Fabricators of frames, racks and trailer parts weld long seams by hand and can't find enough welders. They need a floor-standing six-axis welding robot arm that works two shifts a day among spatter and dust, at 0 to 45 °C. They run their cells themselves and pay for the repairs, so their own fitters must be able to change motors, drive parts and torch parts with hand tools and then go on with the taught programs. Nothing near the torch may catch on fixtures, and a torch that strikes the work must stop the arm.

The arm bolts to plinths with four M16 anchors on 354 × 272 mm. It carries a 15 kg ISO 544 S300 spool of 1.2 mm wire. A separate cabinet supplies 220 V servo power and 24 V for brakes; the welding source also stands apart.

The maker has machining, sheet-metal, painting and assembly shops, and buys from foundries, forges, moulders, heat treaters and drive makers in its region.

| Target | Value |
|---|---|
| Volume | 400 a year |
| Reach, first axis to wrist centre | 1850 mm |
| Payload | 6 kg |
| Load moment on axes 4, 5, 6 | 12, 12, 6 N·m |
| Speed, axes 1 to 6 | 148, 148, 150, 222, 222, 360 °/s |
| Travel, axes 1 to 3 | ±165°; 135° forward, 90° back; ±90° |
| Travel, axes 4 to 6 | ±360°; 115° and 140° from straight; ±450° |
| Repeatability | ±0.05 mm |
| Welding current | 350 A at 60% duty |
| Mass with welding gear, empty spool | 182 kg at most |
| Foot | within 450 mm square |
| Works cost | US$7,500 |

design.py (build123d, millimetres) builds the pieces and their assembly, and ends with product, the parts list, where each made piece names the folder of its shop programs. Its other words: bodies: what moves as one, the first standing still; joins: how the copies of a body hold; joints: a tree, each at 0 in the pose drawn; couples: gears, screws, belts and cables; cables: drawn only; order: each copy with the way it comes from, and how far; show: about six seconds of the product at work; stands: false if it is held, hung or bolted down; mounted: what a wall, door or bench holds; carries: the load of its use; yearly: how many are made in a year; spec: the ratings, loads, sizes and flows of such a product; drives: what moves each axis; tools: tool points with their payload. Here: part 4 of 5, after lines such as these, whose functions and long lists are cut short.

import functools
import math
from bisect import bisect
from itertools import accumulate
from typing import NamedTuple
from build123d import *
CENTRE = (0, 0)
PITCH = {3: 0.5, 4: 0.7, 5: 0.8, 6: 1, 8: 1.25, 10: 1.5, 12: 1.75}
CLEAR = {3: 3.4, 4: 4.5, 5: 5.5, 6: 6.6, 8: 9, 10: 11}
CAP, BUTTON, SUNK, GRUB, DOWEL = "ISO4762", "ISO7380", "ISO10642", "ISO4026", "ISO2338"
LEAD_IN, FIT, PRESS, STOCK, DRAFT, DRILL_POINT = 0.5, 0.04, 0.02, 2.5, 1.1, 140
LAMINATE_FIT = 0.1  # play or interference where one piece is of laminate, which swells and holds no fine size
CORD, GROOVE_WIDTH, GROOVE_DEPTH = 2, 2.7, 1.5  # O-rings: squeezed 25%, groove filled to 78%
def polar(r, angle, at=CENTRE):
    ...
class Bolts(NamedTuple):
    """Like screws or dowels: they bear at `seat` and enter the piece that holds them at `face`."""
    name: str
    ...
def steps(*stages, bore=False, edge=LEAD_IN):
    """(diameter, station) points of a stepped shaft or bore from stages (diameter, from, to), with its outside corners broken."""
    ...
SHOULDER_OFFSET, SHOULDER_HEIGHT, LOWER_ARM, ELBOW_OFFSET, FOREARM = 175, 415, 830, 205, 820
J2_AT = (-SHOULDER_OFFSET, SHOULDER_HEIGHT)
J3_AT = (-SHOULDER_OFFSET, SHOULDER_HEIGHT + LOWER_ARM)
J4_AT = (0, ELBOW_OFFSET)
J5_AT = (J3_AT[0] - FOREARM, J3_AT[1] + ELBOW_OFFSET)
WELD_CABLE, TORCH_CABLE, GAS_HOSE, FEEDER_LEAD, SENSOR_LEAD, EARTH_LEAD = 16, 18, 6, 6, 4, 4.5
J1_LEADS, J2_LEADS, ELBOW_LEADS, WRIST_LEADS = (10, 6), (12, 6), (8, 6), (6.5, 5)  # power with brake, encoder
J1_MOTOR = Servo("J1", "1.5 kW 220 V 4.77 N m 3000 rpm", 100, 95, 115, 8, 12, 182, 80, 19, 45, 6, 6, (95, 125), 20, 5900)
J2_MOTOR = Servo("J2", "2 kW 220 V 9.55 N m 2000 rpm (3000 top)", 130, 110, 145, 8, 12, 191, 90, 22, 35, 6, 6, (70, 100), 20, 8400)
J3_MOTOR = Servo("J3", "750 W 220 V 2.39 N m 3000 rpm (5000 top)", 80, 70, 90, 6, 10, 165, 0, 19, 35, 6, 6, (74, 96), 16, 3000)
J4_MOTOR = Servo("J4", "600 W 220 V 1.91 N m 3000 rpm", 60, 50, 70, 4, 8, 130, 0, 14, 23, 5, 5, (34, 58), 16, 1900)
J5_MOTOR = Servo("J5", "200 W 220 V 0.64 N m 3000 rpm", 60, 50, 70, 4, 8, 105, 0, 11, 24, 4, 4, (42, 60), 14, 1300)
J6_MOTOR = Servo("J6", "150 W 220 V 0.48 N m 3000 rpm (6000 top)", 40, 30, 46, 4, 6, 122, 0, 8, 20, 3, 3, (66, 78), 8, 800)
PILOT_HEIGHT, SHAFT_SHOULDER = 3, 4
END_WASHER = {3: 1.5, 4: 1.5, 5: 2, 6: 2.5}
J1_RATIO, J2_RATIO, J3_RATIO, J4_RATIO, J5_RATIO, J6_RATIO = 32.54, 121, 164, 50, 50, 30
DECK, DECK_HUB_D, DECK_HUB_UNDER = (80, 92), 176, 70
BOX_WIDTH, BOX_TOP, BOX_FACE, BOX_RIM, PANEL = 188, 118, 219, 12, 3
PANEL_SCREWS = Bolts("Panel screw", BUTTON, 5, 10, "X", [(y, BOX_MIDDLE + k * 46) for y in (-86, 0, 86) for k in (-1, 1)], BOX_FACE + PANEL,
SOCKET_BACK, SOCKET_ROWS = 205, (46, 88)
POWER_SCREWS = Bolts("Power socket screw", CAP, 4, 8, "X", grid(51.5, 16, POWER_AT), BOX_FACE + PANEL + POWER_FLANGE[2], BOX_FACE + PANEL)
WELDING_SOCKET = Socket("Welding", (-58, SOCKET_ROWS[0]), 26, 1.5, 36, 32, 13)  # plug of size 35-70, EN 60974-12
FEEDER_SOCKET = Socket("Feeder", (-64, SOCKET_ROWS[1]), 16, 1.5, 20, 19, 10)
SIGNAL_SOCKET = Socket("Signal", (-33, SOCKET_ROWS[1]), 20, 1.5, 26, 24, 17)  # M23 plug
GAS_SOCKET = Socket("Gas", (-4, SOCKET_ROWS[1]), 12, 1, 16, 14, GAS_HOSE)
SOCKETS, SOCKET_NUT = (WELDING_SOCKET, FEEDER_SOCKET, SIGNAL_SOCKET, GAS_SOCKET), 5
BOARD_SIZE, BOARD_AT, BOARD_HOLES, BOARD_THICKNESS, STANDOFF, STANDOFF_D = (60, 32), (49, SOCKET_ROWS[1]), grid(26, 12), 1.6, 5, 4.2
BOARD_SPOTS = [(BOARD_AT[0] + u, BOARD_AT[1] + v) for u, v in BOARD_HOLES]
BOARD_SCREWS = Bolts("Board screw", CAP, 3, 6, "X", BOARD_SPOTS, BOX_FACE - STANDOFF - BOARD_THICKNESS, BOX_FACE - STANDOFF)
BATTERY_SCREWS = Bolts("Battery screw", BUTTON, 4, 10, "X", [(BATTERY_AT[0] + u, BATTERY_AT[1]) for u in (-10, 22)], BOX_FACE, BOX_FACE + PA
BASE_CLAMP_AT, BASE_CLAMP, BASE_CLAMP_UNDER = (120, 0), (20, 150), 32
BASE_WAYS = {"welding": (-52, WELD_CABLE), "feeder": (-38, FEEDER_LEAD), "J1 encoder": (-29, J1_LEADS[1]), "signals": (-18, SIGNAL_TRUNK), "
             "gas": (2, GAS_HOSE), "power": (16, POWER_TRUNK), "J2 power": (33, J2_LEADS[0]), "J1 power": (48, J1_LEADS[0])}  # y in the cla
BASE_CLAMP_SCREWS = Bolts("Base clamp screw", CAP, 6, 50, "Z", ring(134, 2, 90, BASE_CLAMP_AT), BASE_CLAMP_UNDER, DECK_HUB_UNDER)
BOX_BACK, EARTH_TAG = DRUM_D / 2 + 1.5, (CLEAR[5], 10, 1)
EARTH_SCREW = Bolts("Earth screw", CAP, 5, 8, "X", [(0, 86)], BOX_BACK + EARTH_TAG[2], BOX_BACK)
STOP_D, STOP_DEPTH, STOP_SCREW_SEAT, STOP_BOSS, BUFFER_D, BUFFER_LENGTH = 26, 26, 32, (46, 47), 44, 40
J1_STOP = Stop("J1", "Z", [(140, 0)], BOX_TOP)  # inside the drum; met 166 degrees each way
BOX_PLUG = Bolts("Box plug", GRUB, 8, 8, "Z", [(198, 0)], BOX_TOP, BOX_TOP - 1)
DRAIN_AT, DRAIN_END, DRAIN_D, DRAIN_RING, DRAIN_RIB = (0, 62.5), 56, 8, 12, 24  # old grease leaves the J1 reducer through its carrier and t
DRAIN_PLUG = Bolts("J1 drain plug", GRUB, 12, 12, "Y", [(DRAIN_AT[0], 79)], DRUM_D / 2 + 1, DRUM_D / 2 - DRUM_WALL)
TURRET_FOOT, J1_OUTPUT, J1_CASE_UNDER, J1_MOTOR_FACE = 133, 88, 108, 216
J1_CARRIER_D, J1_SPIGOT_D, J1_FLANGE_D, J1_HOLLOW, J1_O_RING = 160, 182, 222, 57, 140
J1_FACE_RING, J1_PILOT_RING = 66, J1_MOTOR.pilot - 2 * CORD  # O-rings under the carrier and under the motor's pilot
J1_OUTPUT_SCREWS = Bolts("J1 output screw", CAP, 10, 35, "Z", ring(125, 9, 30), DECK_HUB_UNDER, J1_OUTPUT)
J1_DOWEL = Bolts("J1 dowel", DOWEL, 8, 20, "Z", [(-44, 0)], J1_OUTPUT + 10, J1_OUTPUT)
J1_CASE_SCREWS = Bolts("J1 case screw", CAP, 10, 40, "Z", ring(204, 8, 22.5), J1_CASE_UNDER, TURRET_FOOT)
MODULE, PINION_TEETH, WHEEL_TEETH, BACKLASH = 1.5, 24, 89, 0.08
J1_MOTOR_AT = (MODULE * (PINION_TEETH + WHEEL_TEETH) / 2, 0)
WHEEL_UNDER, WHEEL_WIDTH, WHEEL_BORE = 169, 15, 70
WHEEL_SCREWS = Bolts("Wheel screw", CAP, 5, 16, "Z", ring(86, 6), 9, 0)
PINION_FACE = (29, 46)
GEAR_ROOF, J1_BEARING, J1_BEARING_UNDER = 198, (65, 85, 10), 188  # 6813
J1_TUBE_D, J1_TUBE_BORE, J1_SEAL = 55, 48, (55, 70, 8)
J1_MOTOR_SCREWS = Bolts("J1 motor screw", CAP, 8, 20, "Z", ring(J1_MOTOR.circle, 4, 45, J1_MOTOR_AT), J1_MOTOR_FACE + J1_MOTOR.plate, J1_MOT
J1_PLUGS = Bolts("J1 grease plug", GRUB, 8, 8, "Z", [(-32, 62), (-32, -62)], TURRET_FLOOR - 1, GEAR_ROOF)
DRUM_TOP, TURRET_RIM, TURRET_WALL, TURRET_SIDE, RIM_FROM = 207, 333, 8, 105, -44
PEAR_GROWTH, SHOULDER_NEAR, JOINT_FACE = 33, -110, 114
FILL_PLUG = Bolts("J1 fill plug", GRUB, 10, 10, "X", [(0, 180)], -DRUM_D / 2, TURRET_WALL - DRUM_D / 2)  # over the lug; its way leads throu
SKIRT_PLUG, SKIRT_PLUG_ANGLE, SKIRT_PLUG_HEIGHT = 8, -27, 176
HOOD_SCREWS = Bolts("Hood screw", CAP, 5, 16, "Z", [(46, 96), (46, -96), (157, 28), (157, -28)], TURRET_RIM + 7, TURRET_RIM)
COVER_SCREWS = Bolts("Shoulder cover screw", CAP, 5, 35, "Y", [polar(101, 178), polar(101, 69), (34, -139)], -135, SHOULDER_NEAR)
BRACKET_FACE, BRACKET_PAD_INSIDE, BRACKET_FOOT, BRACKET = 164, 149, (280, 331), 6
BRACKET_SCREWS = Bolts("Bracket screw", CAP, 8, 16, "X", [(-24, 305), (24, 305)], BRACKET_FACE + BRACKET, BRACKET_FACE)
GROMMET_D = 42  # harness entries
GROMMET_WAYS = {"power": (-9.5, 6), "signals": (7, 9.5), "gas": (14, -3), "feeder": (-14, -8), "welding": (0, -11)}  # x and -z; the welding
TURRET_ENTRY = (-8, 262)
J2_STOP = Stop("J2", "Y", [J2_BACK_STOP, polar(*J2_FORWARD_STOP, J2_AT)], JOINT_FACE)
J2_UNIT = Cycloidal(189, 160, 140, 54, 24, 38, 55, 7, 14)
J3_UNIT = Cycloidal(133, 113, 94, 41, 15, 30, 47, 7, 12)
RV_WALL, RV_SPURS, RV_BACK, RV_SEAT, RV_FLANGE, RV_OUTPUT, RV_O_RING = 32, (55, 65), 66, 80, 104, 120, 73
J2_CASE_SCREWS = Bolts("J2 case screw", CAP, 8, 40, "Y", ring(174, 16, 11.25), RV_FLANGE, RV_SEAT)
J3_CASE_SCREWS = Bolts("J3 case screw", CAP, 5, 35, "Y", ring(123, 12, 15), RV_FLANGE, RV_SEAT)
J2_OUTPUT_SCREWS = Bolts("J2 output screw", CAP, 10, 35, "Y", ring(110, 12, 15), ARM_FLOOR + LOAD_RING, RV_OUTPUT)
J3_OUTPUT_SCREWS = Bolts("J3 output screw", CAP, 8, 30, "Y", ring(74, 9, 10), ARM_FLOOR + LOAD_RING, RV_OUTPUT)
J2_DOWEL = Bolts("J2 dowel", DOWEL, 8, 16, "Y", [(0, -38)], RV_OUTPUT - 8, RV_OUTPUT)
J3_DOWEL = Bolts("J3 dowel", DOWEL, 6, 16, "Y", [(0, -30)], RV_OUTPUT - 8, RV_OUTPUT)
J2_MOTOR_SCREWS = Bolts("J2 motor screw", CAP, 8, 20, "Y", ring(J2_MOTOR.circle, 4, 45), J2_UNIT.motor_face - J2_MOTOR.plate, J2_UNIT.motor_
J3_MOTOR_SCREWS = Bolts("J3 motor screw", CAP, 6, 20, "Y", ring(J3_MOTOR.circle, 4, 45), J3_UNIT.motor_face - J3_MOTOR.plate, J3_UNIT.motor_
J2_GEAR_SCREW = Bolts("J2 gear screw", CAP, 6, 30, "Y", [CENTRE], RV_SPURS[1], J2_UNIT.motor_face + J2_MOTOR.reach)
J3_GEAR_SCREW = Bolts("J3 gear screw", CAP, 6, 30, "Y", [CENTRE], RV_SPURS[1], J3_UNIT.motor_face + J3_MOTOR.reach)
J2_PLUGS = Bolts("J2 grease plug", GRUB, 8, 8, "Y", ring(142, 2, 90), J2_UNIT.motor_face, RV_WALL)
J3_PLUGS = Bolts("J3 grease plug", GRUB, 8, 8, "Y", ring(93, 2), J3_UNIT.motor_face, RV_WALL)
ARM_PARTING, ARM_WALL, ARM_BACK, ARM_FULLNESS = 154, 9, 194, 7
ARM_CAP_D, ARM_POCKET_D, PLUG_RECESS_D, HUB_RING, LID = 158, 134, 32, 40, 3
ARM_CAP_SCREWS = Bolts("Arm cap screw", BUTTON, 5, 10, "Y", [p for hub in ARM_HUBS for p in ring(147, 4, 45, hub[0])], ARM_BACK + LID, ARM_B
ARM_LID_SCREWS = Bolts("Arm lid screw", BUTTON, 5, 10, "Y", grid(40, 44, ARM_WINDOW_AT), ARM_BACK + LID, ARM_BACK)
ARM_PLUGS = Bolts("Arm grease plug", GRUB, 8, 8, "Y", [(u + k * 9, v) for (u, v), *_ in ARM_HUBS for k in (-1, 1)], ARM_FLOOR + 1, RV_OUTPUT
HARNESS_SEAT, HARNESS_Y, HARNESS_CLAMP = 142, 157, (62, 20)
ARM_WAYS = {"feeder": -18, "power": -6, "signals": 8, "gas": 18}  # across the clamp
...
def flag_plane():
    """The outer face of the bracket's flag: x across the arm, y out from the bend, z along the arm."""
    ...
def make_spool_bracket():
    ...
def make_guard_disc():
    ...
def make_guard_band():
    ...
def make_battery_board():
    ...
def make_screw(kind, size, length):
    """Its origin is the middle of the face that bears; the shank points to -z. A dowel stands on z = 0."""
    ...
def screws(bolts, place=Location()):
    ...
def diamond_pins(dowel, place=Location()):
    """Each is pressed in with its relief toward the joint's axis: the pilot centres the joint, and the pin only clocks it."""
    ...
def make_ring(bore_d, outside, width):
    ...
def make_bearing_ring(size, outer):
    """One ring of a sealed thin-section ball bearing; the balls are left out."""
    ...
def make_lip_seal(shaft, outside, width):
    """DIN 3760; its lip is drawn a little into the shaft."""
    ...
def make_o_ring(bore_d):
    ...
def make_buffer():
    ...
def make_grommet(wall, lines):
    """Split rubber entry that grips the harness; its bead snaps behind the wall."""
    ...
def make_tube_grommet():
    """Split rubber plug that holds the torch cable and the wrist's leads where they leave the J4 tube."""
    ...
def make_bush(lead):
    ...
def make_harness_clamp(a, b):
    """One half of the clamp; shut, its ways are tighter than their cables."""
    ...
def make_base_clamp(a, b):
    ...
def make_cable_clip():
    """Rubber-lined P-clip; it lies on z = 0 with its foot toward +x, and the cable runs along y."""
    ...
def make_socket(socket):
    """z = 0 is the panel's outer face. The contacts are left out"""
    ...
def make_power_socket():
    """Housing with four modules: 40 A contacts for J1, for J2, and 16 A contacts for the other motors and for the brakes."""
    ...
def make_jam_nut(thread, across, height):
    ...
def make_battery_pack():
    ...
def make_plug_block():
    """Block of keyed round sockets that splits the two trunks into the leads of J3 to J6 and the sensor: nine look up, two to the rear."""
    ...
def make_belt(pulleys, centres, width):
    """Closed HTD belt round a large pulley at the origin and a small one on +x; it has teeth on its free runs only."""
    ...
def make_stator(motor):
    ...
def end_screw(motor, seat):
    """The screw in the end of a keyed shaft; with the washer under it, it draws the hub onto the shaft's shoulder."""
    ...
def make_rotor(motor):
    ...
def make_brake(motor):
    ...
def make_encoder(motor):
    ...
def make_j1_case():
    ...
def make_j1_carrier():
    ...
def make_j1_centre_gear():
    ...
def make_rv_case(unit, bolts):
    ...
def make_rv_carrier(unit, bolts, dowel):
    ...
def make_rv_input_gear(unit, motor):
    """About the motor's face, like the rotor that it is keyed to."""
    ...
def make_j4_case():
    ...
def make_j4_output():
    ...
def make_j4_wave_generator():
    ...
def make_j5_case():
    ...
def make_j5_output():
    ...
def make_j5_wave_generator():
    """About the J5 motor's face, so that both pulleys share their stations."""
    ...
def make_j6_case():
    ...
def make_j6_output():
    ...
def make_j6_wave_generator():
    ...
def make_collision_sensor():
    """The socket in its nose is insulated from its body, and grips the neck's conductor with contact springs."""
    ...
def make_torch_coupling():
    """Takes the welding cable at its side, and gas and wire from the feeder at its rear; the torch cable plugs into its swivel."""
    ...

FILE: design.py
def make_tip_holder():
    with BuildPart() as holder:
        turned("Z", steps((TIP_THREAD, -10, 0), (HOLDER_D, 0, NOZZLE_BUSH), (10, NOZZLE_BUSH, 30), edge=0.3), steps((5, -10, 20), (6, 20, 30), edge=0))
        for axis in "XY":  # gas holes
            drill(axis, 2, -8, 8, [(0, 16)])
    return holder.part


def make_contact_tip():
    with BuildPart() as tip:
        turned("Z", [(6, 22), (6, 30), (8, 30), (8, 52), (5, NOZZLE - 2)], [(1.4, 22), (1.4, NOZZLE - 2)])
    return tip.part


def make_gas_nozzle():
    with BuildPart() as nozzle:
        turned("Z", [(NECK_D, 0), (NECK_D, NOZZLE - 1), (NECK_D - 1, NOZZLE)], [(16, 0), (16, NOZZLE)])
    return nozzle.part


def make_feeder():
    """Foot, flat motor, gear case, wire guides and a terminal lug."""
    x, z, d = FEEDER_DISC
    with BuildPart() as feeder:
        pad("Z", oblong(*FEEDER_BASE, 6), FEEDER_FLOOR, FEEDER_FLOOR + FEEDER_FOOT)
        pad("Z", oblong(x - 52, x + 52, 8, 44, 4), FEEDER_FLOOR + FEEDER_FOOT, z - 40)
        with BuildPart() as motor:
            rod("Y", d, 14, 58, [(x, z)])
            fillet(motor.edges().filter_by(GeomType.CIRCLE), 5)
        pad("Y", wrapped(FEEDER_COVER, 2), FEEDER_SPLIT, 14)
        pad("Y", wrapped(FEEDER_COVER, -8), FEEDER_SPLIT, 6, mode=CUT)
        for a, b in ((FEEDER_ENDS[0], 150), (244, FEEDER_ENDS[1] - 8)):
            rod("X", 20, a, b, [J4_AT])
        rod("Y", 10, -8, 6, FEED_ROLLS)
        rod("Y", 14, FEEDER_SPLIT, 14, FEEDER_COVER_SCREW.spots)
        tap(FEEDER_COVER_SCREW)
        drill("X", 3, *FEEDER_ENDS, [J4_AT])
        pad("Y", oblong(*FEEDER_LUG, FEEDER_FLOOR + 2, FEEDER_FLOOR + 24, 5), FEEDER_BASE[2] - 18, FEEDER_BASE[2] + 4)
        drill("Y", 7, FEEDER_BASE[2] - 18, FEEDER_BASE[2] + 4, [(sum(FEEDER_LUG) / 2, FEEDER_FLOOR + 16)])
        tap(FEEDER_SCREWS, FEEDER_FLOOR + FEEDER_FOOT)
    return feeder.part


def make_feeder_cover():
    with BuildPart() as cover:
        pad("Y", wrapped(FEEDER_COVER), FEEDER_SPLIT, FEEDER_FRONT)
        fillet(edges_at(cover, "Y", FEEDER_FRONT), 5)
        rod("X", 12, 160, 262, [(FEEDER_FRONT + 2, ELBOW_OFFSET + 3)])
        pad("Y", wrapped(FEEDER_COVER, -4), FEEDER_SPLIT, FEEDER_FRONT + 9, mode=CUT)
        rod("Y", 14, FEEDER_FRONT - 3, FEEDER_SPLIT, FEEDER_COVER_SCREW.spots)
        clear(FEEDER_COVER_SCREW, FEEDER_FRONT - 3)
    return cover.part


@functools.cache
def make_feed_roll():
    with BuildPart() as roll:
        turned("Z", [(30, -6), (30, -0.7), (28.8, 0), (30, 0.7), (30, 6)], [(10, -6), (10, 6)])
    return roll.part


def make_conduit_coupling():
    """The wire comes in over a ceramic bell mouth."""
    mouth = -BRACKET - 7
    with BuildPart() as coupling:
        turned("Z", steps((CONDUIT_THREAD, mouth, 0), (22, 0, 4), (16, 4, 14)), [(12, mouth), (8, mouth + 2), (5, mouth + 7), (5, 4), (CONDUIT_D, 4), (CONDUIT_D, 14)])
    return coupling.part


def make_spool_axle():
    with BuildPart() as axle:
        turned("Y", steps((AXLE_FLANGE_D, AXLE_SCREWS.face, SPOOL_Y[0] + 3), (20, SPOOL_Y[0] + 3, HUB_FLOOR), (34, HUB_FLOOR, HUB_FLOOR - 8), edge=0))
        tap(AXLE_SCREWS, SPOOL_Y[0] + 3)
    return axle.part


def make_spool_hub():
    with BuildPart() as hub:
        turned("Y", steps((100, SPOOL_Y[0] + 2.95, SPOOL_Y[0]), (50, SPOOL_Y[0], HUB_END), edge=0), steps((20.1, SPOOL_Y[0] + 2.95, HUB_FLOOR), (HUB_THREAD, HUB_FLOOR, HUB_END), edge=0))
        rod("Y", 9, SPOOL_Y[0], SPOOL_Y[0] - 12, [SPOOL_PIN])
    return hub.part


def make_spool_nut():
    with BuildPart() as nut:
        turned("Y", steps((HUB_THREAD, SPOOL_Y[1] + 25, SPOOL_Y[1]), (70, SPOOL_Y[1], SPOOL_Y[1] - 5), edge=1))
        drill("Y", HUB_THREAD - 8, SPOOL_Y[1] + 25, SPOOL_Y[1])
    return nut.part


def make_spool():
    back, front = SPOOL_Y
    with BuildPart() as spool:
        turned("Y", steps((SPOOL_D, back, back - 5), (SPOOL_BARREL, back - 5, front + 7), (SPOOL_D, front + 7, front + 2), (SPOOL_BARREL, front + 2, front), edge=0),
               steps((SPOOL_OPENING, back, back - 4), (SPOOL_BARREL - 8, back - 4, front + 5), (SPOOL_OPENING, front + 5, front), edge=0))
        turned("Y", steps((SPOOL_BORE + 8, back, front), edge=0), steps((SPOOL_BORE, back, front), edge=0))
        with Locations(Plane.XZ.offset(-front - 1)):
            with PolarLocations((SPOOL_D + SPOOL_BARREL) / 4 - 1, SPOOL_RIBS):
                Box((SPOOL_D - SPOOL_BARREL) / 2, 2.5, 2.2)
        with Locations(Plane.XZ.offset(-(back + front + 10) / 2)):
            with PolarLocations((SPOOL_BORE + SPOOL_BARREL) / 4, 6):
                Box((SPOOL_BARREL - SPOOL_BORE) / 2 - 5, 4, back - front - 10)
        turned("Y", steps((18, back, back - 14), edge=0), spots=[SPOOL_PIN])
        drill("Y", 10, back, back - 13, [SPOOL_PIN])
    return spool.part


# ---------------------------------------------------------------- the assembly: arm upright, forearm level, torch down
J2, J3, J5, SPOOL = (Pos(x, 0, z) for x, z in (J2_AT, J3_AT, J5_AT, SPOOL_AT))
J4 = J3 * Pos(0, 0, ELBOW_OFFSET)
AT_J1_MOTOR = seated("Z", J1_MOTOR_AT, J1_MOTOR_FACE, -1, 180)
AT_J2_MOTOR = J2 * seated("Y", CENTRE, J2_UNIT.motor_face)
AT_J3_MOTOR = J3 * seated("Y", CENTRE, J3_UNIT.motor_face, 1, 180)
AT_J4_MOTOR = J4 * seated("X", J4_MOTOR_AT, J4_MOTOR_FACE, 1, 180)
AT_J5_MOTOR = J5 * seated("Y", J5_MOTOR_AT, J5_MOTOR_FACE, -1, 180)
AT_J6_MOTOR = J5 * seated("Z", J6_MOTOR_AT, HOUSING[0], -1, -90)
AT_J5_INPUT = J5 * seated("Y", CENTRE, J5_MOTOR_FACE, -1)
ALONG_J4, ALONG_J5 = J4 * seated("X", CENTRE, 0), J5 * seated("Y", CENTRE, 0)
AT_COUPLING = SPOOL * flag_plane().location * Pos(CONDUIT_AT)
J1_END, J4_END, J6_END = end_screw(J1_MOTOR, PINION_FACE[1]), end_screw(J4_MOTOR, J4_PINION_OUTSIDE[-1][1]), end_screw(J6_MOTOR, J6_PINION_OUTSIDE[-1][1])
J5_ENDS = end_screw(J5_MOTOR, J5_END)
WASHERS = {motor.name: (CLEAR[motor.end_screw], motor.shaft + 5, END_WASHER[motor.end_screw]) for motor in (J1_MOTOR, J4_MOTOR, J5_MOTOR, J6_MOTOR)}
J1_STOP_SCREW, J2_STOP_SCREW, J3_STOP_SCREW = J1_STOP.screw, J2_STOP.screw, J3_STOP.screw
AT_STOPS = [place * seated(stop.axis, at, stop.face) for stop, place in ((J1_STOP, Location()), (J2_STOP, Location()), (J3_STOP, J3)) for at in stop.spots]
AT_BUSHES = [J3 * seated(axis, at, face) for axis, spots, face in (("X", J3_LEAD_HOLES, JUNCTION_REAR), ("Z", J4_LEAD_HOLES, JUNCTION_TOP), ("X", FEEDER_LINE_HOLES, JUNCTION_REAR)) for at in spots]
O_RINGS = {"J1 O-ring": J1_SPIGOT_D - 2 * GROOVE_DEPTH, "J2 O-ring": J2_UNIT.spigot - 2 * GROOVE_DEPTH, "J3 O-ring": J3_UNIT.spigot - 2 * GROOVE_DEPTH,
           "J1 face O-ring": J1_FACE_RING, "J1 motor O-ring": J1_PILOT_RING, "Hub O-ring": HUB_RING, "Drain O-ring": DRAIN_RING, "Neck O-ring": CONDUCTOR_D}

if __name__ == "__main__":
    assembly = Compound(children=[
        Location() * make_base(),  # Base-1
        Location() * make_connector_panel(),  # Connector panel-1
        *screws(PANEL_SCREWS),  # Panel screw
        Location() * make_power_socket(),  # Power socket-1
        *screws(POWER_SCREWS),  # Power socket screw
        seated("X", WELDING_SOCKET.at, BOX_FACE + PANEL) * make_socket(WELDING_SOCKET),  # Welding socket-1
        seated("X", WELDING_SOCKET.at, BOX_FACE, -1) * make_jam_nut(WELDING_SOCKET.thread, WELDING_SOCKET.nut, SOCKET_NUT),  # Welding socket nut-1
        seated("X", FEEDER_SOCKET.at, BOX_FACE + PANEL) * make_socket(FEEDER_SOCKET),  # Feeder socket-1
        seated("X", FEEDER_SOCKET.at, BOX_FACE, -1) * make_jam_nut(FEEDER_SOCKET.thread, FEEDER_SOCKET.nut, SOCKET_NUT),  # Feeder socket nut-1
        seated("X", SIGNAL_SOCKET.at, BOX_FACE + PANEL) * make_socket(SIGNAL_SOCKET),  # Signal socket-1
        seated("X", SIGNAL_SOCKET.at, BOX_FACE, -1) * make_jam_nut(SIGNAL_SOCKET.thread, SIGNAL_SOCKET.nut, SOCKET_NUT),  # Signal socket nut-1
        seated("X", GAS_SOCKET.at, BOX_FACE + PANEL) * make_socket(GAS_SOCKET),  # Gas socket-1
        seated("X", GAS_SOCKET.at, BOX_FACE, -1) * make_jam_nut(GAS_SOCKET.thread, GAS_SOCKET.nut, SOCKET_NUT),  # Gas socket nut-1
        seated("X", BOARD_AT, BOX_FACE - STANDOFF, -1) * make_battery_board(),  # Battery board-1
        *[seated("X", at, BOX_FACE + PANEL, -1) * make_ring(3, STANDOFF_D, PANEL + STANDOFF) for at in BOARD_SPOTS],  # Standoff
        *screws(BOARD_SCREWS),  # Board screw
        Location() * make_battery_pack(),  # Battery pack-1
        *screws(BATTERY_SCREWS),  # Battery screw
        seated("X", EARTH_SCREW.spots[0], BOX_BACK) * make_ring(*EARTH_TAG),  # Earth tag-1
        Location() * make_base_clamp(DECK_HUB_UNDER, SOCKET_ROWS[0]),  # Base clamp-1
        Location() * make_base_clamp(SOCKET_ROWS[0], BASE_CLAMP_UNDER),  # Base clamp cap-1
        *screws(BASE_CLAMP_SCREWS),  # Base clamp screw
        *screws(EARTH_SCREW),  # Earth screw
        *[place * pin for pin in [make_stop_pin()] for place in AT_STOPS],  # Stop pin
        *[place * make_buffer() for place in AT_STOPS],  # Buffer
        *screws(BOX_PLUG),  # Box plug
        *screws(J1_STOP_SCREW),  # J1 stop screw
        *screws(J2_STOP_SCREW),  # J2 stop screw
        *screws(J3_STOP_SCREW, J3),  # J3 stop screw
        # J1
        Location() * make_j1_carrier(),  # J1 carrier-1
        Location() * make_j1_case(),  # J1 case-1
        Location() * make_j1_centre_gear(),  # J1 centre gear-1
        Pos(0, 0, J1_O_RING) * make_o_ring(O_RINGS["J1 O-ring"]),  # J1 O-ring-1
        Pos(0, 0, J1_OUTPUT - GROOVE_DEPTH / 2) * make_o_ring(J1_FACE_RING),  # J1 face O-ring-1
        AT_J1_MOTOR * Pos(0, 0, PILOT_HEIGHT + 0.4 * CORD) * make_o_ring(J1_PILOT_RING),  # J1 motor O-ring-1
        *screws(J1_OUTPUT_SCREWS),  # J1 output screw
        *diamond_pins(J1_DOWEL),  # J1 dowel
        *screws(J1_CASE_SCREWS),  # J1 case screw
        Pos(0, 0, WHEEL_UNDER) * make_j1_wheel(),  # J1 wheel-1
        *screws(WHEEL_SCREWS, Pos(0, 0, WHEEL_UNDER)),  # Wheel screw
        Pos(0, 0, J1_BEARING_UNDER) * make_bearing_ring(J1_BEARING, False),  # J1 bearing inner-1
        Pos(0, 0, J1_BEARING_UNDER) * make_bearing_ring(J1_BEARING, True),  # J1 bearing outer-1
        Pos(0, 0, DECK_HUB_UNDER) * make_j1_tube(),  # J1 tube-1
        seated("Z", CENTRE, J1_MOTOR_FACE, -1) * make_lip_seal(*J1_SEAL),  # J1 seal-1
        AT_J1_MOTOR * make_stator(J1_MOTOR),  # J1 stator-1
        AT_J1_MOTOR * make_brake(J1_MOTOR),  # J1 brake-1
        AT_J1_MOTOR * make_encoder(J1_MOTOR),  # J1 encoder-1
        AT_J1_MOTOR * Rot(0, 0, 180 / PINION_TEETH) * make_rotor(J1_MOTOR),  # J1 rotor-1
        AT_J1_MOTOR * Rot(0, 0, 180 / PINION_TEETH) * make_j1_pinion(),  # J1 pinion-1
        AT_J1_MOTOR * Pos(0, 0, PINION_FACE[1]) * make_ring(*WASHERS["J1"]),  # J1 end washer-1
        *screws(J1_END, AT_J1_MOTOR),  # J1 end screw
        *screws(J1_MOTOR_SCREWS),  # J1 motor screw
        *screws(J1_PLUGS),  # J1 grease plug
        *screws(FILL_PLUG),  # J1 fill plug
        *screws(DRAIN_PLUG),  # J1 drain plug
        Pos(*DRAIN_AT, J1_OUTPUT - GROOVE_DEPTH / 2) * make_o_ring(DRAIN_RING),  # Drain O-ring-1
        AT_SKIRT_PLUG * make_screw(GRUB, SKIRT_PLUG, TURRET_WALL),  # Skirt plug-1
        Location() * make_turret(),  # Turret-1
        Location() * make_motor_hood(),  # Motor hood-1
        *screws(HOOD_SCREWS),  # Hood screw
        seated("Y", TURRET_ENTRY, JOINT_FACE) * make_grommet(JOINT_FACE - TURRET_SIDE + TURRET_WALL, GROMMET_WAYS),  # Turret grommet-1
        # J2
        J2 * make_rv_case(J2_UNIT, J2_CASE_SCREWS),  # J2 case-1
        J2 * make_rv_carrier(J2_UNIT, J2_OUTPUT_SCREWS, J2_DOWEL),  # J2 carrier-1
        AT_J2_MOTOR * make_rv_input_gear(J2_UNIT, J2_MOTOR),  # J2 input gear-1
        J2 * seated("Y", CENTRE, RV_O_RING) * make_o_ring(O_RINGS["J2 O-ring"]),  # J2 O-ring-1
        AT_J2_MOTOR * Pos(0, 0, SHAFT_SHOULDER) * make_lip_seal(J2_UNIT.hub, J2_UNIT.seal, J2_UNIT.seal_width),  # J2 seal-1
        AT_J2_MOTOR * make_stator(J2_MOTOR),  # J2 stator-1
        AT_J2_MOTOR * make_brake(J2_MOTOR),  # J2 brake-1
        AT_J2_MOTOR * make_encoder(J2_MOTOR),  # J2 encoder-1
        AT_J2_MOTOR * make_rotor(J2_MOTOR),  # J2 rotor-1
        *screws(J2_GEAR_SCREW, J2),  # J2 gear screw
        *screws(J2_MOTOR_SCREWS, J2),  # J2 motor screw
        *screws(J2_CASE_SCREWS, J2),  # J2 case screw
        *screws(J2_PLUGS, J2),  # J2 grease plug
        J2 * make_shoulder_cover(),  # Shoulder cover-1
        *screws(COVER_SCREWS, J2),  # Shoulder cover screw
        J2 * make_lower_arm(),  # Lower arm-1
        J2 * make_j2_load_ring(),  # J2 load ring-1
        *screws(J2_OUTPUT_SCREWS, J2),  # J2 output screw
        *diamond_pins(J2_DOWEL, J2),  # J2 dowel
        *screws(ARM_PLUGS, J2),  # Arm grease plug
        *[place * cap for cap in [make_arm_cap()] for place in (J2, J3 * Rot(0, 180, 0))],  # Arm cap
        *screws(ARM_CAP_SCREWS, J2),  # Arm cap screw
        *[place * seated("Y", CENTRE, ARM_BACK + LID) * grommet for grommet in [make_grommet(LID, ARM_WAYS)] for place in (J2, J3)],  # Cap grommet
        *[place * seated("Y", CENTRE, RV_OUTPUT + GROOVE_DEPTH / 2) * make_o_ring(HUB_RING) for place in (J2, J3)],  # Hub O-ring
        J2 * make_arm_lid(),  # Arm lid-1
        *screws(ARM_LID_SCREWS, J2),  # Arm lid screw
        J2 * make_harness_clamp(HARNESS_SEAT, HARNESS_Y),  # Harness clamp-1
        J2 * make_harness_clamp(HARNESS_Y, HARNESS_CLAMP_SCREWS.seat),  # Harness clamp cap-1
        *screws(HARNESS_CLAMP_SCREWS, J2),  # Harness clamp screw
        J2 * seated("Y", ARM_EARTH_SCREW.spots[0], HARNESS_SEAT) * make_ring(*EARTH_TAG),  # Earth tag-2
        *screws(ARM_EARTH_SCREW, J2),  # Arm earth screw
        *[J2 * seated("Y", at, CLIP_SCREWS.face, 1, angle) * clip for clip in [make_cable_clip()] for at, angle in CLIPS],  # Cable clip
        *screws(CLIP_SCREWS, J2),  # Clip screw
        # J3
        J3 * make_elbow(),  # Elbow-1
        J3 * make_rv_case(J3_UNIT, J3_CASE_SCREWS),  # J3 case-1
        J3 * make_rv_carrier(J3_UNIT, J3_OUTPUT_SCREWS, J3_DOWEL),  # J3 carrier-1
        AT_J3_MOTOR * make_rv_input_gear(J3_UNIT, J3_MOTOR),  # J3 input gear-1
        J3 * seated("Y", CENTRE, RV_O_RING) * make_o_ring(O_RINGS["J3 O-ring"]),  # J3 O-ring-1
        AT_J3_MOTOR * Pos(0, 0, SHAFT_SHOULDER) * make_lip_seal(J3_UNIT.hub, J3_UNIT.seal, J3_UNIT.seal_width),  # J3 seal-1
        AT_J3_MOTOR * make_stator(J3_MOTOR),  # J3 stator-1
        AT_J3_MOTOR * make_brake(J3_MOTOR),  # J3 brake-1
        AT_J3_MOTOR * make_encoder(J3_MOTOR),  # J3 encoder-1
        AT_J3_MOTOR * make_rotor(J3_MOTOR),  # J3 rotor-1
        *screws(J3_GEAR_SCREW, J3),  # J3 gear screw
        *screws(J3_MOTOR_SCREWS, J3),  # J3 motor screw
        *screws(J3_CASE_SCREWS, J3),  # J3 case screw

        *screws(J3_PLUGS, J3),  # J3 grease plug
        J3 * make_j3_load_ring(),  # J3 load ring-1
        *screws(J3_OUTPUT_SCREWS, J3),  # J3 output screw
        *diamond_pins(J3_DOWEL, J3),  # J3 dowel
        J3 * make_plug_block(),  # Plug block-1
        *screws(BLOCK_SCREWS, J3),  # Plug block screw
        J3 * make_junction_lid(),  # Junction lid-1
        *screws(JUNCTION_SCREWS, J3),  # Junction lid screw
        J3 * seated("Y", ELBOW_ENTRY, JOINT_FACE) * make_grommet(ELBOW_WALL, ARM_WAYS),  # Elbow grommet-1
        *[AT_BUSHES[k] * make_bush(ELBOW_LEADS[0]) for k in (0, 2)],  # Power bush
        *[AT_BUSHES[k] * make_bush(ELBOW_LEADS[1]) for k in (1, 4, 5, 3)],  # Lead bush
        *screws(WEB_PLUG, J3),  # Web plug
        # J4
        J4 * make_j4_case(),  # J4 case-1
        J4 * make_j4_output(),  # J4 output-1
        J4 * make_j4_wave_generator(),  # J4 wave generator-1
        *screws(J4_CASE_SCREWS, J4),  # J4 case screw
        ALONG_J4 * make_j4_shaft(),  # J4 shaft-1
        *screws(J4_SHAFT_SCREWS, J4),  # J4 shaft screw
        ALONG_J4 * Pos(0, 0, J4_BEARING_FRONT) * make_bearing_ring(J4_BEARING, False),  # J4 bearing inner-1
        ALONG_J4 * Pos(0, 0, J4_BEARING_FRONT) * make_bearing_ring(J4_BEARING, True),  # J4 bearing outer-1
        ALONG_J4 * make_j4_pulley(),  # J4 pulley-1
        *screws(J4_PULLEY_SCREWS, J4),  # J4 pulley screw
        J4 * make_j4_motor_plate(),  # J4 motor plate-1
        *screws(J4_PLATE_SCREWS, J4),  # J4 plate screw
        AT_J4_MOTOR * make_stator(J4_MOTOR),  # J4 stator-1
        AT_J4_MOTOR * make_brake(J4_MOTOR),  # J4 brake-1
        AT_J4_MOTOR * make_encoder(J4_MOTOR),  # J4 encoder-1
        AT_J4_MOTOR * make_rotor(J4_MOTOR),  # J4 rotor-1
        *screws(J4_MOTOR_SCREWS, J4),  # J4 motor screw
        AT_J4_MOTOR * make_j4_motor_pulley(),  # J4 motor pulley-1
        AT_J4_MOTOR * Pos(0, 0, J4_PINION_OUTSIDE[-1][1]) * make_ring(*WASHERS["J4"]),  # J4 end washer-1
        *screws(J4_END, AT_J4_MOTOR),  # J4 end screw
        J4 * seated("X", CENTRE, J4_TEETH[0] + 1, 1, 180) * make_belt(J4_PULLEYS, -J4_MOTOR_AT[0], J4_BELT_WIDTH),  # J4 belt-1
        J4 * make_lead_guard(),  # Lead guard-1
        *[J4 * seated("X", at, BELT_ROOM_FLOOR) * make_ring(*GUARD_SPACER) for at in LEAD_GUARD_SCREWS.spots],  # Guard spacer
        *screws(LEAD_GUARD_SCREWS, J4),  # Lead guard screw
        J4 * make_drive_lid(),  # Drive lid-1
        *screws(DRIVE_LID_SCREWS, J4),  # Drive lid screw
        *screws(CASE_PLUG, J3),  # Belt case plug
        J5 * make_forearm(),  # Forearm-1
        J5 * seated("X", CENTRE, 0) * make_j4_tube(),  # J4 tube-1
        J5 * make_tube_grommet(),  # Tube grommet-1
        *screws(FOREARM_SCREWS, J5),  # Forearm screw
        *diamond_pins(FOREARM_DOWEL, J5),  # J4 dowel
        J5 * make_near_cover(),  # Near cover-1
        J5 * make_far_cover(),  # Far cover-1
        *screws(NEAR_COVER_SCREWS, J5),  # Near cover screw
        *screws(FAR_COVER_SCREWS, J5),  # Far cover screw
        # J5
        J5 * make_j5_case(),  # J5 case-1
        J5 * make_j5_output(),  # J5 output-1
        AT_J5_INPUT * make_j5_wave_generator(),  # J5 wave generator-1
        *screws(J5_CASE_SCREWS, J5),  # J5 case screw
        *screws(J5_OUTPUT_SCREWS, J5),  # J5 output screw
        *diamond_pins(J5_DOWEL, J5),  # J5 dowel
        AT_J5_INPUT * make_j5_pulley(),  # J5 pulley-1
        J5 * make_j5_motor_plate(),  # J5 motor plate-1
        *screws(J5_PLATE_SCREWS, J5),  # J5 plate screw
        AT_J5_MOTOR * make_stator(J5_MOTOR),  # J5 stator-1
        AT_J5_MOTOR * make_brake(J5_MOTOR),  # J5 brake-1
        AT_J5_MOTOR * make_encoder(J5_MOTOR),  # J5 encoder-1
        AT_J5_MOTOR * make_rotor(J5_MOTOR),  # J5 rotor-1
        *screws(J5_MOTOR_SCREWS, J5),  # J5 motor screw
        AT_J5_MOTOR * make_j5_motor_pulley(),  # J5 motor pulley-1
        *[place * Pos(0, 0, J5_END) * make_ring(*WASHERS["J5"]) for place in (AT_J5_MOTOR, AT_J5_INPUT)],  # J5 end washer
        *[screw for place in (AT_J5_MOTOR, AT_J5_INPUT) for screw in screws(J5_ENDS, place)],  # J5 end screw
        J5 * seated("Y", CENTRE, J5_TEETH[0] - 0.25, -1, J5_BELT_ANGLE) * make_belt(J5_PULLEYS, math.hypot(*J5_MOTOR_AT), J5_BELT_WIDTH),  # J5 belt-1
        ALONG_J5 * make_stub_shaft(),  # Stub shaft-1
        ALONG_J5 * make_stub_spacer(),  # Stub spacer-1
        ALONG_J5 * make_stub_sleeve(),  # Stub sleeve-1
        ALONG_J5 * Pos(0, 0, J5_BEARING_FROM) * make_bearing_ring(J5_BEARING, False),  # J5 bearing inner-1
        ALONG_J5 * Pos(0, 0, J5_BEARING_FROM) * make_bearing_ring(J5_BEARING, True),  # J5 bearing outer-1
        *screws(STUB_SCREWS, J5),  # Stub screw
        J5 * make_wrist(),  # Wrist-1
        J5 * make_wrist_cap(),  # Wrist cap-1
        *screws(WRIST_CAP_SCREWS, J5),  # Wrist cap screw
        # J6
        J5 * make_output_housing(),  # Output housing-1
        *screws(HOUSING_SCREWS, J5),  # Housing screw
        *screws(HOUSING_DOWELS, J5),  # Housing dowel
        AT_J6_MOTOR * make_stator(J6_MOTOR),  # J6 stator-1
        AT_J6_MOTOR * make_brake(J6_MOTOR),  # J6 brake-1
        AT_J6_MOTOR * make_encoder(J6_MOTOR),  # J6 encoder-1
        AT_J6_MOTOR * make_rotor(J6_MOTOR),  # J6 rotor-1
        *screws(J6_MOTOR_SCREWS, J5),  # J6 motor screw
        J5 * make_j6_nut_plate(),  # J6 nut plate-1
        J5 * make_belt_lid(),  # Belt lid-1
        *screws(BELT_LID_SCREWS, J5),  # Belt lid screw
        AT_J6_MOTOR * make_j6_motor_pulley(),  # J6 motor pulley-1
        AT_J6_MOTOR * Pos(0, 0, J6_PINION_OUTSIDE[-1][1]) * make_ring(*WASHERS["J6"]),  # J6 end washer-1
        *screws(J6_END, AT_J6_MOTOR),  # J6 end screw
        J5 * seated("Z", CENTRE, J6_TEETH[1] + 1, 1, 90) * make_belt(J6_PULLEYS, J6_MOTOR_AT[1], J6_BELT_WIDTH),  # J6 belt-1
        J5 * make_j6_pulley(),  # J6 pulley-1
        *[J5 * Plane((*polar(J6_FLAT + 6, a), J6_GRUB_HEIGHT), z_dir=(*polar(1, a), 0)).location * make_screw(GRUB, 4, 6) for a in J6_GRUB_ANGLES],  # J6 set screw
        J5 * make_j6_case(),  # J6 case-1
        J5 * make_j6_output(),  # J6 output-1
        J5 * make_j6_wave_generator(),  # J6 wave generator-1
        *screws(J6_CASE_SCREWS, J5),  # J6 case screw
        J5 * make_j6_tube(),  # J6 tube-1
        J5 * make_tool_flange(),  # Tool flange-1
        *screws(FLANGE_SCREWS, J5),  # Flange screw
        *diamond_pins(FLANGE_DOWEL, J5),  # Flange dowel
        # torch
        J5 * make_torch_insulator(),  # Torch insulator-1
        *screws(INSULATOR_SCREWS, J5),  # Insulator screw
        J5 * make_collision_sensor(),  # Collision sensor-1
        *screws(SENSOR_SCREWS, J5),  # Sensor screw
        *screws(SENSOR_DOWEL, J5),  # Sensor dowel
        J5 * Pos(0, 0, NECK_RING_AT) * make_o_ring(O_RINGS["Neck O-ring"]),  # Neck O-ring-1
        J5 * make_neck_clamp(),  # Neck clamp-1
        *screws(CLAMP_SCREWS, J5),  # Clamp screw
        J5 * make_torch_neck(),  # Torch neck-1
        J5 * neck_tube(NECK_BORE, CONDUCTOR_D, NECK_TOP),  # Neck sleeve-1
        J5 * make_neck_conductor(),  # Neck conductor-1
        J5 * neck_end() * make_ring(HOLDER_D - LAMINATE_FIT, NECK_BORE + LAMINATE_FIT, NOZZLE_BUSH),  # Nozzle bush-1
        J5 * neck_end() * make_tip_holder(),  # Tip holder-1
        J5 * neck_end() * make_contact_tip(),  # Contact tip-1
        J5 * neck_end() * make_gas_nozzle(),  # Gas nozzle-1
        J4 * make_torch_coupling(),  # Torch coupling-1
        *screws(TORCH_COUPLING_SCREWS, J4),  # Torch coupling screw
        # wire feed
        J3 * make_feeder_shelf(),  # Feeder shelf-1
        *screws(SHELF_SCREWS, J3),  # Shelf screw
        J3 * make_feeder_insulator(),  # Feeder insulator-1
        *[J3 * Pos(*at, SHELF_SEAT) * bush for bush in [make_feeder_bush()] for at in FEEDER_SCREWS.spots],  # Feeder bush
        J3 * make_feeder(),  # Feeder-1
        J3 * make_feeder_cover(),  # Feeder cover-1
        J3 * seated("Y", FEED_ROLLS[0], 0) * make_feed_roll(),  # Drive roll-1
        J3 * seated("Y", FEED_ROLLS[1], 0) * make_feed_roll(),  # Pressure roll-1
        *screws(FEEDER_COVER_SCREW, J3),  # Feeder cover screw
        *screws(FEEDER_SCREWS, J3),  # Feeder screw
        SPOOL * make_spool_bracket(),  # Spool bracket-1
        *screws(BRACKET_SCREWS),  # Bracket screw
        AT_COUPLING * make_conduit_coupling(),  # Conduit coupling-1
        AT_COUPLING * Pos(0, 0, -BRACKET - 6) * make_jam_nut(CONDUIT_THREAD, 22, 6),  # Coupling nut-1
        SPOOL * make_guard_disc(),  # Guard disc-1
        SPOOL * make_guard_band(),  # Guard band-1
        *screws(GUARD_SCREWS, SPOOL),  # Guard screw
        SPOOL * make_spool_axle(),  # Spool axle-1
        *screws(AXLE_SCREWS, SPOOL),  # Axle screw
        SPOOL * make_spool_hub(),  # Spool hub-1
        SPOOL * make_spool(),  # Spool-1
        SPOOL * make_spool_nut(),  # Spool nut-1
    ])


# ---------------------------------------------------------------- the product
GREEN, BLACK, STEEL, RUBBER = "#5fd416 paint", "black paint", "blackened steel", "black rubber"
IRON, CAST_ALLOY, ALLOY, SHEET, SHAFT_STEEL, TOUGH_STEEL = "ductile iron", "aluminium A356", "aluminium 6061-T6", "mild steel S235", "steel C45", "alloy steel 42CrMo4"
FASTENERS = [bolts for bolts in globals().values() if isinstance(bolts, Bolts) and bolts is not J4_OUTPUT_THREADS]
DIAMOND_PINS = (J1_DOWEL, J2_DOWEL, J3_DOWEL, FOREARM_DOWEL, J5_DOWEL, FLANGE_DOWEL)  # one beside the pilot of each reducer's output
COUNTS = {**{bolts.name: len(bolts.spots) for bolts in FASTENERS}, "Standoff": len(BOARD_SPOTS), "J5 end screw": 2, "J5 end washer": 2, "Arm cap": 2, "Power bush": 2, "Lead bush": 4,
          "Cap grommet": 2, "Hub O-ring": 2, "Cable clip": len(CLIPS), "Guard spacer": len(LEAD_GUARD_SCREWS.spots), "J6 set screw": len(J6_GRUB_ANGLES), "Feeder bush": len(FEEDER_SCREWS.spots)}
UP, DOWN, FRONT, REAR, NEAR, FAR = [0, 0, 1], [0, 0, -1], [-1, 0, 0], [1, 0, 0], [0, -1, 0], [0, 1, 0]


def copies(names):
    """All copies of the pieces in a list parted by commas; a name that ends in a number is that one copy."""
    return [copy for name in names.split(", ") for copy in ([name] if name[-1].isdigit() else [f"{name}-{k + 1}" for k in range(COUNTS.get(name, 1))])]


def made(name, material, finish, **more):
    return {name: {"folder": name.lower().replace(" ", "_"), "material": material, "finish": finish, **more}}


def bought(what, finish, material, grams, *threads, **more):
    return {"bought": what, "finish": finish, "material": material, "grams": grams, **({"threads": [t for group in threads for t in group]} if threads else {}), **more}


def thread(size, a, b, axis="Z", spots=(CENTRE,), pitch=None, male=False):
    return [{"male": male, "d": size, "pitch": pitch or PITCH[size], "from": point(axis, at, a), "to": point(axis, at, b)} for at in spots]


def tapped(bolts, end=None):
    return thread(bolts.size, bolts.face, bolts.thread_end if end is None else end, bolts.axis, bolts.spots)


def shaft_thread(motor):
    return thread(motor.end_screw, motor.reach, motor.reach - 3 * motor.end_screw)


def servo_pieces(motor):
    what = f"AC servo motor {motor.flange} flange {motor.rating} with shaft seal, 24 V brake and 17-bit absolute encoder"
    return {f"{motor.name} stator": bought(what, BLACK, "aluminium", round(0.55 * motor.grams)), f"{motor.name} rotor": bought(what, "steel", "steel", round(0.25 * motor.grams), shaft_thread(motor)),
            f"{motor.name} brake": bought(what, BLACK, "steel", round(0.16 * motor.grams)), f"{motor.name} encoder": bought(what, "black plastic", "aluminium", round(0.04 * motor.grams))}


def unit(what, parts, material="steel"):
    """The parts of one bought unit: name: (finish, grams, threads...)."""
    return {name: bought(what, finish, material, *rest) for name, (finish, *rest) in parts.items()}


def bearing(joint, number, size, grams):
    return unit(f"ball bearing {number}-2RS {size[0]} x {size[1]} x {size[2]}", {f"{joint} bearing inner": ("steel", round(0.4 * grams)), f"{joint} bearing outer": ("steel", round(0.6 * grams))})


def rubber(what, grams):
    return bought(what, RUBBER, "rubber NBR", grams)


def panel_socket(socket, what, material, grams):
    size = f"M{socket.thread} x {socket.pitch}"
    return {f"{socket.name} socket": bought(f"{what}, {size}", "nickel", material, grams, thread(socket.thread, 0, -12, pitch=socket.pitch, male=True)),
            f"{socket.name} socket nut": bought(f"jam nut {size}", "nickel", "brass", round(socket.nut ** 2 / 70), thread(socket.thread, 0, SOCKET_NUT, pitch=socket.pitch))}


def belt(length, pulleys, width, grams):
    return bought(f"toothed belt HTD {length}-{pulleys[0].pitch}M-{width}", RUBBER, "rubber CR", grams)


# The foundry heat-treats the A356 castings to T6, outside their routes; the load rings hold the output screws' pressure to 60 MPa, which the alloy bears even as cast
SPOOL_HUB = "insulated spool hub 50 with drag brake, for ISO 544 S300"
PIECES = {
    **made("Base", IRON, GREEN), **made("Turret", IRON, GREEN),
    **{name: piece for casting in ("Motor hood", "Shoulder cover", "Lower arm", "Elbow", "Forearm", "Near cover", "Far cover", "Wrist") for name, piece in made(casting, CAST_ALLOY, GREEN).items()},
    **{name: piece for lid in ("Connector panel", "Arm cap", "Arm lid", "Junction lid", "Drive lid", "Belt lid") for name, piece in made(lid, SHEET, GREEN).items()},
    **{name: piece for wheel in ("J4 pulley", "J4 motor pulley", "J5 pulley", "J5 motor pulley", "J6 pulley", "J6 motor pulley") for name, piece in made(wheel, ALLOY, "aluminium").items()},
    **made("Output housing", ALLOY, GREEN), **made("Wrist cap", ALLOY, GREEN), **made("J1 wheel", TOUGH_STEEL, "steel"), **made("J1 pinion", TOUGH_STEEL, "steel"),
    **made("J1 tube", SHAFT_STEEL, "steel"), **made("J4 shaft", ALLOY, "aluminium"), **made("J4 tube", ALLOY, "aluminium"), **made("J6 tube", "acetal (POM)", "white plastic"),
    **made("Stub shaft", SHAFT_STEEL, STEEL), **made("Stub spacer", SHAFT_STEEL, STEEL), **made("Tool flange", SHAFT_STEEL, STEEL), **made("Stop pin", TOUGH_STEEL, STEEL),
    **made("J2 load ring", SHAFT_STEEL, STEEL), **made("J3 load ring", SHAFT_STEEL, STEEL), **made("J6 nut plate", SHEET, "zinc steel"),
    **made("Lead guard", "acetal (POM)", "black plastic"), **made("Stub sleeve", "acetal (POM)", "white plastic"),
    **made("J4 motor plate", SHEET, "zinc steel"), **made("J5 motor plate", SHEET, "zinc steel"), **made("Feeder shelf", SHEET, BLACK), **made("Spool bracket", "structural steel S355", BLACK),
    **made("Feeder insulator", "acetal (POM)", "black plastic"), **made("Feeder bush", "phenolic laminate", "black plastic"), **made("Torch insulator", "phenolic laminate", "black plastic"),
    **made("Guard disc", "PC", "clear"), **made("Guard band", "PC", "clear"), **made("Neck clamp", "brass C360", "brass"),
    **made("Torch neck", "stainless steel 304", "stainless steel"),
    **made("Neck conductor", "copper", "copper", threads=[{"male": False, "d": TIP_THREAD, "pitch": 1, "from": tuple(neck_end().position), "to": tuple((neck_end() * Pos(0, 0, -12)).position)}]),
    **made("Battery board", "FR4", "green plastic"),
    **{bolts.name: {"bought": f"{bolts.kind} {'M' * (bolts.kind != DOWEL)}{bolts.size}x{bolts.length}"} for bolts in FASTENERS if bolts not in DIAMOND_PINS},
    **{pin.name: bought(f"hardened and ground diamond dowel pin {pin.size} p6 x {pin.length}, head {pin.size - FIT:g} x {abs(pin.face - pin.seat)}", "steel", "steel", round(pin.size ** 2 * pin.length / 200, 1))
       for pin in DIAMOND_PINS},
    "J6 set screw": {"bought": f"{GRUB} M4x6"}, "Skirt plug": {"bought": f"{GRUB} M{SKIRT_PLUG}x{TURRET_WALL}"}, "Standoff": {"bought": f"STANDOFF M3x{PANEL + STANDOFF}"},
    **{f"{joint} end washer": bought("shaft end washer {:g} x {:g} x {:g}".format(*size), "zinc steel", "steel", round(size[1] ** 2 / 120)) for joint, size in WASHERS.items()},
    **{name: piece for motor in (J1_MOTOR, J2_MOTOR, J3_MOTOR, J4_MOTOR, J5_MOTOR, J6_MOTOR) for name, piece in servo_pieces(motor).items()},
    **unit(f"hollow cycloidal reducer, RV-50C size, {J1_RATIO}:1", {"J1 case": (STEEL, 5600), "J1 carrier": ("steel", 8400, tapped(J1_OUTPUT_SCREWS)),
                                                      "J1 centre gear": ("steel", 600, thread(WHEEL_SCREWS.size, WHEEL_UNDER, 162, spots=WHEEL_SCREWS.spots))}),
    **unit(f"cycloidal reducer, RV-100N size, {J2_RATIO}:1", {"J2 case": (STEEL, 4200), "J2 carrier": ("steel", 8500, tapped(J2_OUTPUT_SCREWS)), "J2 input gear": ("steel", 300)}),
    **unit(f"cycloidal reducer, RV-25N size, {J3_RATIO}:1", {"J3 case": (STEEL, 1400), "J3 carrier": ("steel", 2400, tapped(J3_OUTPUT_SCREWS)), "J3 input gear": ("steel", 170)}),
    **unit(f"flat hollow strain wave reducer, SHD-40 size, {J4_HOLLOW} bore, {J4_RATIO}:1, with crossed-roller bearing",
           {"J4 case": (STEEL, 2700), "J4 output": ("steel", 2400, tapped(J4_OUTPUT_THREADS)), "J4 wave generator": ("steel", 1400, tapped(J4_SHAFT_SCREWS))}),
    **unit("strain wave reducer size 20 50:1 with crossed-roller bearing", {"J5 case": (STEEL, 550), "J5 output": ("steel", 330, tapped(J5_OUTPUT_SCREWS)),
                                                                           "J5 wave generator": ("steel", 120, shaft_thread(J5_MOTOR))}),
    **unit("hollow strain wave reducer size 25 30:1 with crossed-roller bearing", {"J6 case": (STEEL, 1150), "J6 output": (STEEL, 600, tapped(FLANGE_SCREWS)), "J6 wave generator": ("steel", 350)}),
    **bearing("J1", 6813, J1_BEARING, 130), **bearing("J4", 6814, J4_BEARING, 140), **bearing("J5", 6716, J5_BEARING, 85),
    "J4 belt": belt(J4_BELT, J4_PULLEYS, J4_BELT_WIDTH, 26), "J5 belt": belt(J5_BELT, J5_PULLEYS, J5_BELT_WIDTH, 28), "J6 belt": belt(J6_BELT, J6_PULLEYS, J6_BELT_WIDTH, 3),
    **{f"{joint} seal": rubber("NBR lip seal DIN 3760 {} x {} x {}".format(*size), 18)
       for joint, size in (("J1", J1_SEAL), ("J2", (J2_UNIT.hub, J2_UNIT.seal, J2_UNIT.seal_width)), ("J3", (J3_UNIT.hub, J3_UNIT.seal, J3_UNIT.seal_width)))},
    **{name: {"bought": f"ORING {bore_d:g}x{CORD}"} for name, bore_d in O_RINGS.items()},
    "Buffer": bought(f"polyurethane bush {STOP_D} x {BUFFER_D} x {BUFFER_LENGTH}, 95 Shore A", RUBBER, "TPU", 47),
    **{f"{place} grommet": rubber(f"split {len(ways)}-way cable grommet {GROMMET_D} for a wall of {wall}", 12 + wall)
       for place, wall, ways in (("Turret", JOINT_FACE - TURRET_SIDE + TURRET_WALL, GROMMET_WAYS), ("Cap", LID, ARM_WAYS), ("Elbow", ELBOW_WALL, ARM_WAYS))},
    **{f"{kind} bush": rubber(f"slit cable grommet {BUSH_D} for a lead of {lead} and a wall of {ELBOW_WALL}", 2) for kind, lead in zip(("Power", "Lead"), ELBOW_LEADS)},
    "Tube grommet": rubber(f"split 5-way cable grommet {J4_TUBE_BORE}", 20),
    "Earth tag": bought("toothed ring terminal M5", "zinc steel", "copper", 0.5),
    **unit(f"split {len(ARM_WAYS)}-way cable clamp", {"Harness clamp": ("black plastic", 17), "Harness clamp cap": ("black plastic", 13)}, "PA6"),

    **unit(f"split {len(BASE_WAYS)}-way cable clamp", {"Base clamp": ("black plastic", 68), "Base clamp cap": ("black plastic", 36)}, "PA6"),
    "Cable clip": bought(f"rubber-lined P-clip DIN 3016 for {WELD_CABLE}", "zinc steel", "steel", 12),
    "Guard spacer": bought("spacer sleeve {:g} x {:g} x {:g}".format(*GUARD_SPACER), "aluminium", "aluminium", 2.5),
    "Power socket": bought("modular panel socket 16 B, keyed, 400 V: 40 A contacts for J1 and J2, 16 A for J3 to J6 and the brakes", "grey paint", "aluminium", 260),
    **panel_socket(WELDING_SOCKET, "insulated welding socket 35-70, keyed, 400 A", "brass", 110), **panel_socket(FEEDER_SOCKET, "keyed panel socket, 6 pins, 48 V 8 A", "zinc", 22),
    **panel_socket(SIGNAL_SOCKET, "keyed panel socket M23, 19 pins, encoders and sensor", "zinc", 48), **panel_socket(GAS_SOCKET, f"push-in bulkhead union for hose {GAS_HOSE}", "brass", 16),
    "Battery pack": bought("encoder battery pack 3.6 V 2.6 Ah, primary, in its lidded box", "black plastic", "ABS", 45, tapped(BATTERY_SCREWS)),
    "Plug block": bought("block of keyed sockets for J3 to J6, 250 V 16 A", "grey plastic", "PA6", 120, tapped(BLOCK_SCREWS)),
    "Collision sensor": bought("sheathed torch mount with collision switch 24 V, insulated neck socket 350 A, and swivel with slip rings for the torch cable", "black plastic", "aluminium", 950),
    "Torch coupling": bought("insulated torch cable coupling 350 A with swivel and slip rings", "black plastic", "PA6-GF30", 240),
    "Neck sleeve": bought(f"silicone-glass insulating sleeve {CONDUCTOR_D} x 1, 250 C", "white plastic", "silicone", 11),
    "Nozzle bush": bought("MIG nozzle insulator, glass-phenolic laminate", "white plastic", "phenolic laminate", 2),
    "Tip holder": bought(f"MIG tip holder M{TIP_THREAD} x 1 with gas diffuser", "brass", "brass", 22, thread(TIP_THREAD, -10, 0, pitch=1, male=True), thread(6, 30, 20)),
    "Contact tip": bought("MIG contact tip M6 for 1.2 wire", "copper", "copper", 11, thread(6, 22, 30, male=True)),
    "Gas nozzle": bought("MIG push-on gas nozzle 16 with spring ring", "chrome", "copper", 42),
    **unit("robot wire feeder 24 V 80 W with gas valve", {"Feeder": ("black plastic", 4200, tapped(FEEDER_SCREWS, FEEDER_FLOOR + FEEDER_FOOT), tapped(FEEDER_COVER_SCREW)), "Feeder cover": ("black plastic", 120),
                                                         "Drive roll": ("steel", 55), "Pressure roll": ("steel", 55)}, "aluminium"),
    "Conduit coupling": bought(f"insulating wire conduit coupling M{CONDUIT_THREAD} x 1.5 with ceramic inlet", "black plastic", "PA6-GF30", 8, thread(CONDUIT_THREAD, 0, -BRACKET - 7, pitch=1.5, male=True)),
    "Coupling nut": bought(f"plastic jam nut M{CONDUIT_THREAD} x 1.5", "black plastic", "PA6-GF30", 2, thread(CONDUIT_THREAD, 0, 6, pitch=1.5)),
    "Spool axle": bought(SPOOL_HUB, STEEL, "steel", 420, tapped(AXLE_SCREWS, SPOOL_Y[0] + 3)),
    "Spool hub": bought(SPOOL_HUB, "black plastic", "PA6-GF30", 190, thread(HUB_THREAD, HUB_END, HUB_FLOOR, "Y", pitch=2)),
    "Spool nut": bought(f"spool hub nut M{HUB_THREAD} x 2", "black plastic", "PA6", 35, thread(HUB_THREAD, SPOOL_Y[1] + 25, SPOOL_Y[1], "Y", pitch=2, male=True)),
    "Spool": bought(f"wire spool {SPOOL_D} x {SPOOL_Y[0] - SPOOL_Y[1]}, {SPOOL_BORE} bore", "black plastic", "PS", 750),
}

BODIES = {name: copies(names) for name, names in {
    "base": "Base",
    "turret": "Turret, J1 case, J1 O-ring, J1 case screw, J1 bearing outer, J1 seal, J1 stator, J1 brake, J1 encoder, J1 motor screw, J1 grease plug, J1 fill plug, Skirt plug, Motor hood, Hood screw, Turret grommet, J1 motor O-ring, "
              "J2 case, J2 O-ring, J2 seal, J2 stator, J2 brake, J2 encoder, J2 motor screw, J2 case screw, J2 grease plug, Shoulder cover, Shoulder cover screw, Stop pin-2, Stop pin-3, Buffer-2, Buffer-3, J2 stop screw, "
              "Spool bracket, Bracket screw, Conduit coupling, Coupling nut, Guard disc, Guard band, Guard screw, Spool axle, Axle screw",
    "J1 input": "J1 centre gear, J1 wheel, Wheel screw, J1 bearing inner",
    "J1 rotor": "J1 rotor, J1 pinion, J1 end washer, J1 end screw",
    "J2 rotor": "J2 rotor, J2 input gear, J2 gear screw",
    "lower arm": "Lower arm, J2 carrier, J2 load ring, J2 output screw, J2 dowel, Arm grease plug, Arm cap, Arm cap screw, Arm lid, Arm lid screw, Harness clamp, Harness clamp cap, Harness clamp screw, "
                 "Earth tag-2, Arm earth screw, Cable clip, Clip screw, Cap grommet, Hub O-ring, J3 carrier, J3 load ring, J3 output screw, J3 dowel",
    "elbow": "Elbow, J3 case, J3 O-ring, J3 seal, J3 stator, J3 brake, J3 encoder, J3 motor screw, J3 case screw, J3 grease plug, Stop pin-4, Stop pin-5, Buffer-4, Buffer-5, J3 stop screw, Web plug, "
             "Elbow grommet, Plug block, Plug block screw, Junction lid, Junction lid screw, Power bush, Lead bush, J4 case, J4 case screw, J4 bearing outer, J4 motor plate, J4 plate screw, J4 stator, "
             "J4 brake, J4 encoder, J4 motor screw, J4 belt, Lead guard, Guard spacer, Lead guard screw, Drive lid, Drive lid screw, Belt case plug, Torch coupling, Torch coupling screw, "
             "Feeder shelf, Shelf screw, Feeder insulator, Feeder bush, Feeder, Feeder cover, Drive roll, Pressure roll, Feeder screw, Feeder cover screw",
    "J3 rotor": "J3 rotor, J3 input gear, J3 gear screw",
    "J4 input": "J4 wave generator, J4 shaft, J4 shaft screw, J4 bearing inner, J4 pulley, J4 pulley screw",
    "J4 rotor": "J4 rotor, J4 motor pulley, J4 end washer, J4 end screw",
    "forearm": "Forearm, J4 output, J4 tube, Tube grommet, Forearm screw, J4 dowel, Near cover, Far cover, Near cover screw, Far cover screw, J5 case, J5 case screw, J5 motor plate, J5 plate screw, "
               "J5 stator, J5 brake, J5 encoder, J5 motor screw, J5 belt, J5 bearing outer",
    "J5 input": "J5 wave generator, J5 pulley, J5 end washer-2, J5 end screw-2",
    "J5 rotor": "J5 rotor, J5 motor pulley, J5 end washer-1, J5 end screw-1",
    "wrist": "Wrist, J5 output, J5 output screw, J5 dowel, Stub shaft, Stub spacer, Stub sleeve, J5 bearing inner, Stub screw, Wrist cap, Wrist cap screw, Output housing, Housing screw, Housing dowel, "
             "J6 stator, J6 brake, J6 encoder, J6 motor screw, J6 nut plate, J6 belt, Belt lid, Belt lid screw, J6 case, J6 case screw",
    "J6 input": "J6 wave generator, J6 pulley, J6 set screw",
    "J6 rotor": "J6 rotor, J6 motor pulley, J6 end washer, J6 end screw",
    "flange": "Tool flange, J6 output, J6 tube, Flange screw, Flange dowel, Torch insulator, Insulator screw, Collision sensor, Sensor screw, Sensor dowel, Neck O-ring, Neck clamp, Clamp screw, "
              "Torch neck, Neck sleeve, Neck conductor, Nozzle bush, Tip holder, Contact tip, Gas nozzle",
    "spool": "Spool hub, Spool, Spool nut",
}.items()}


def joined(how, *pairs):
    return [[a, b, how] for many, one in pairs for a in copies(many) for b in copies(one)]


def hinge(name, on, moves, place, axis, travel=None, **more):
    return {"name": name, "type": "hinge", "on": on, "moves": moves, "at": list(place.position), "axis": axis, **({"range": travel} if travel else {}), **more}


def reduced(follows, drive, ratio, between):
    return {"follows": follows, "drive": drive, "ratio": ratio, "between": copies(between), "unit": True}


def belted(joint):
    return {"follows": f"{joint} rotor", "drive": f"{joint} input", "between": copies(f"{joint} motor pulley, {joint} pulley"), "belt": f"{joint} belt-1"}


def drive(joint, rated, peak, speed):
    return {"joint": joint, "by": copies(f"{joint} stator, {joint} rotor"), "rated": rated, "peak": peak, "speed": speed, "brake": True}


def put(names, way=None, travel=0, **more):
    return {"put": [names] if names[0] == "@" else copies(names), **({"from": list(way), "travel": travel} if way else {}), **more}


def drive_in(*sets):
    """Screws and dowels go in along their own axis."""
    return [put(bolts.name, WAYS[bolts.axis] * bolts.way * (1 if bolts.kind == DOWEL and bolts.way * (bolts.seat - bolts.face) > 0 else -1), bolts.length + 4) for bolts in sets]


def group(name, way, travel, *steps):
    return [{"group": name, "steps": list(steps)}, put("@" + name, way, travel)]


def servo(joint):
    return f"{joint} stator, {joint} rotor, {joint} brake, {joint} encoder"
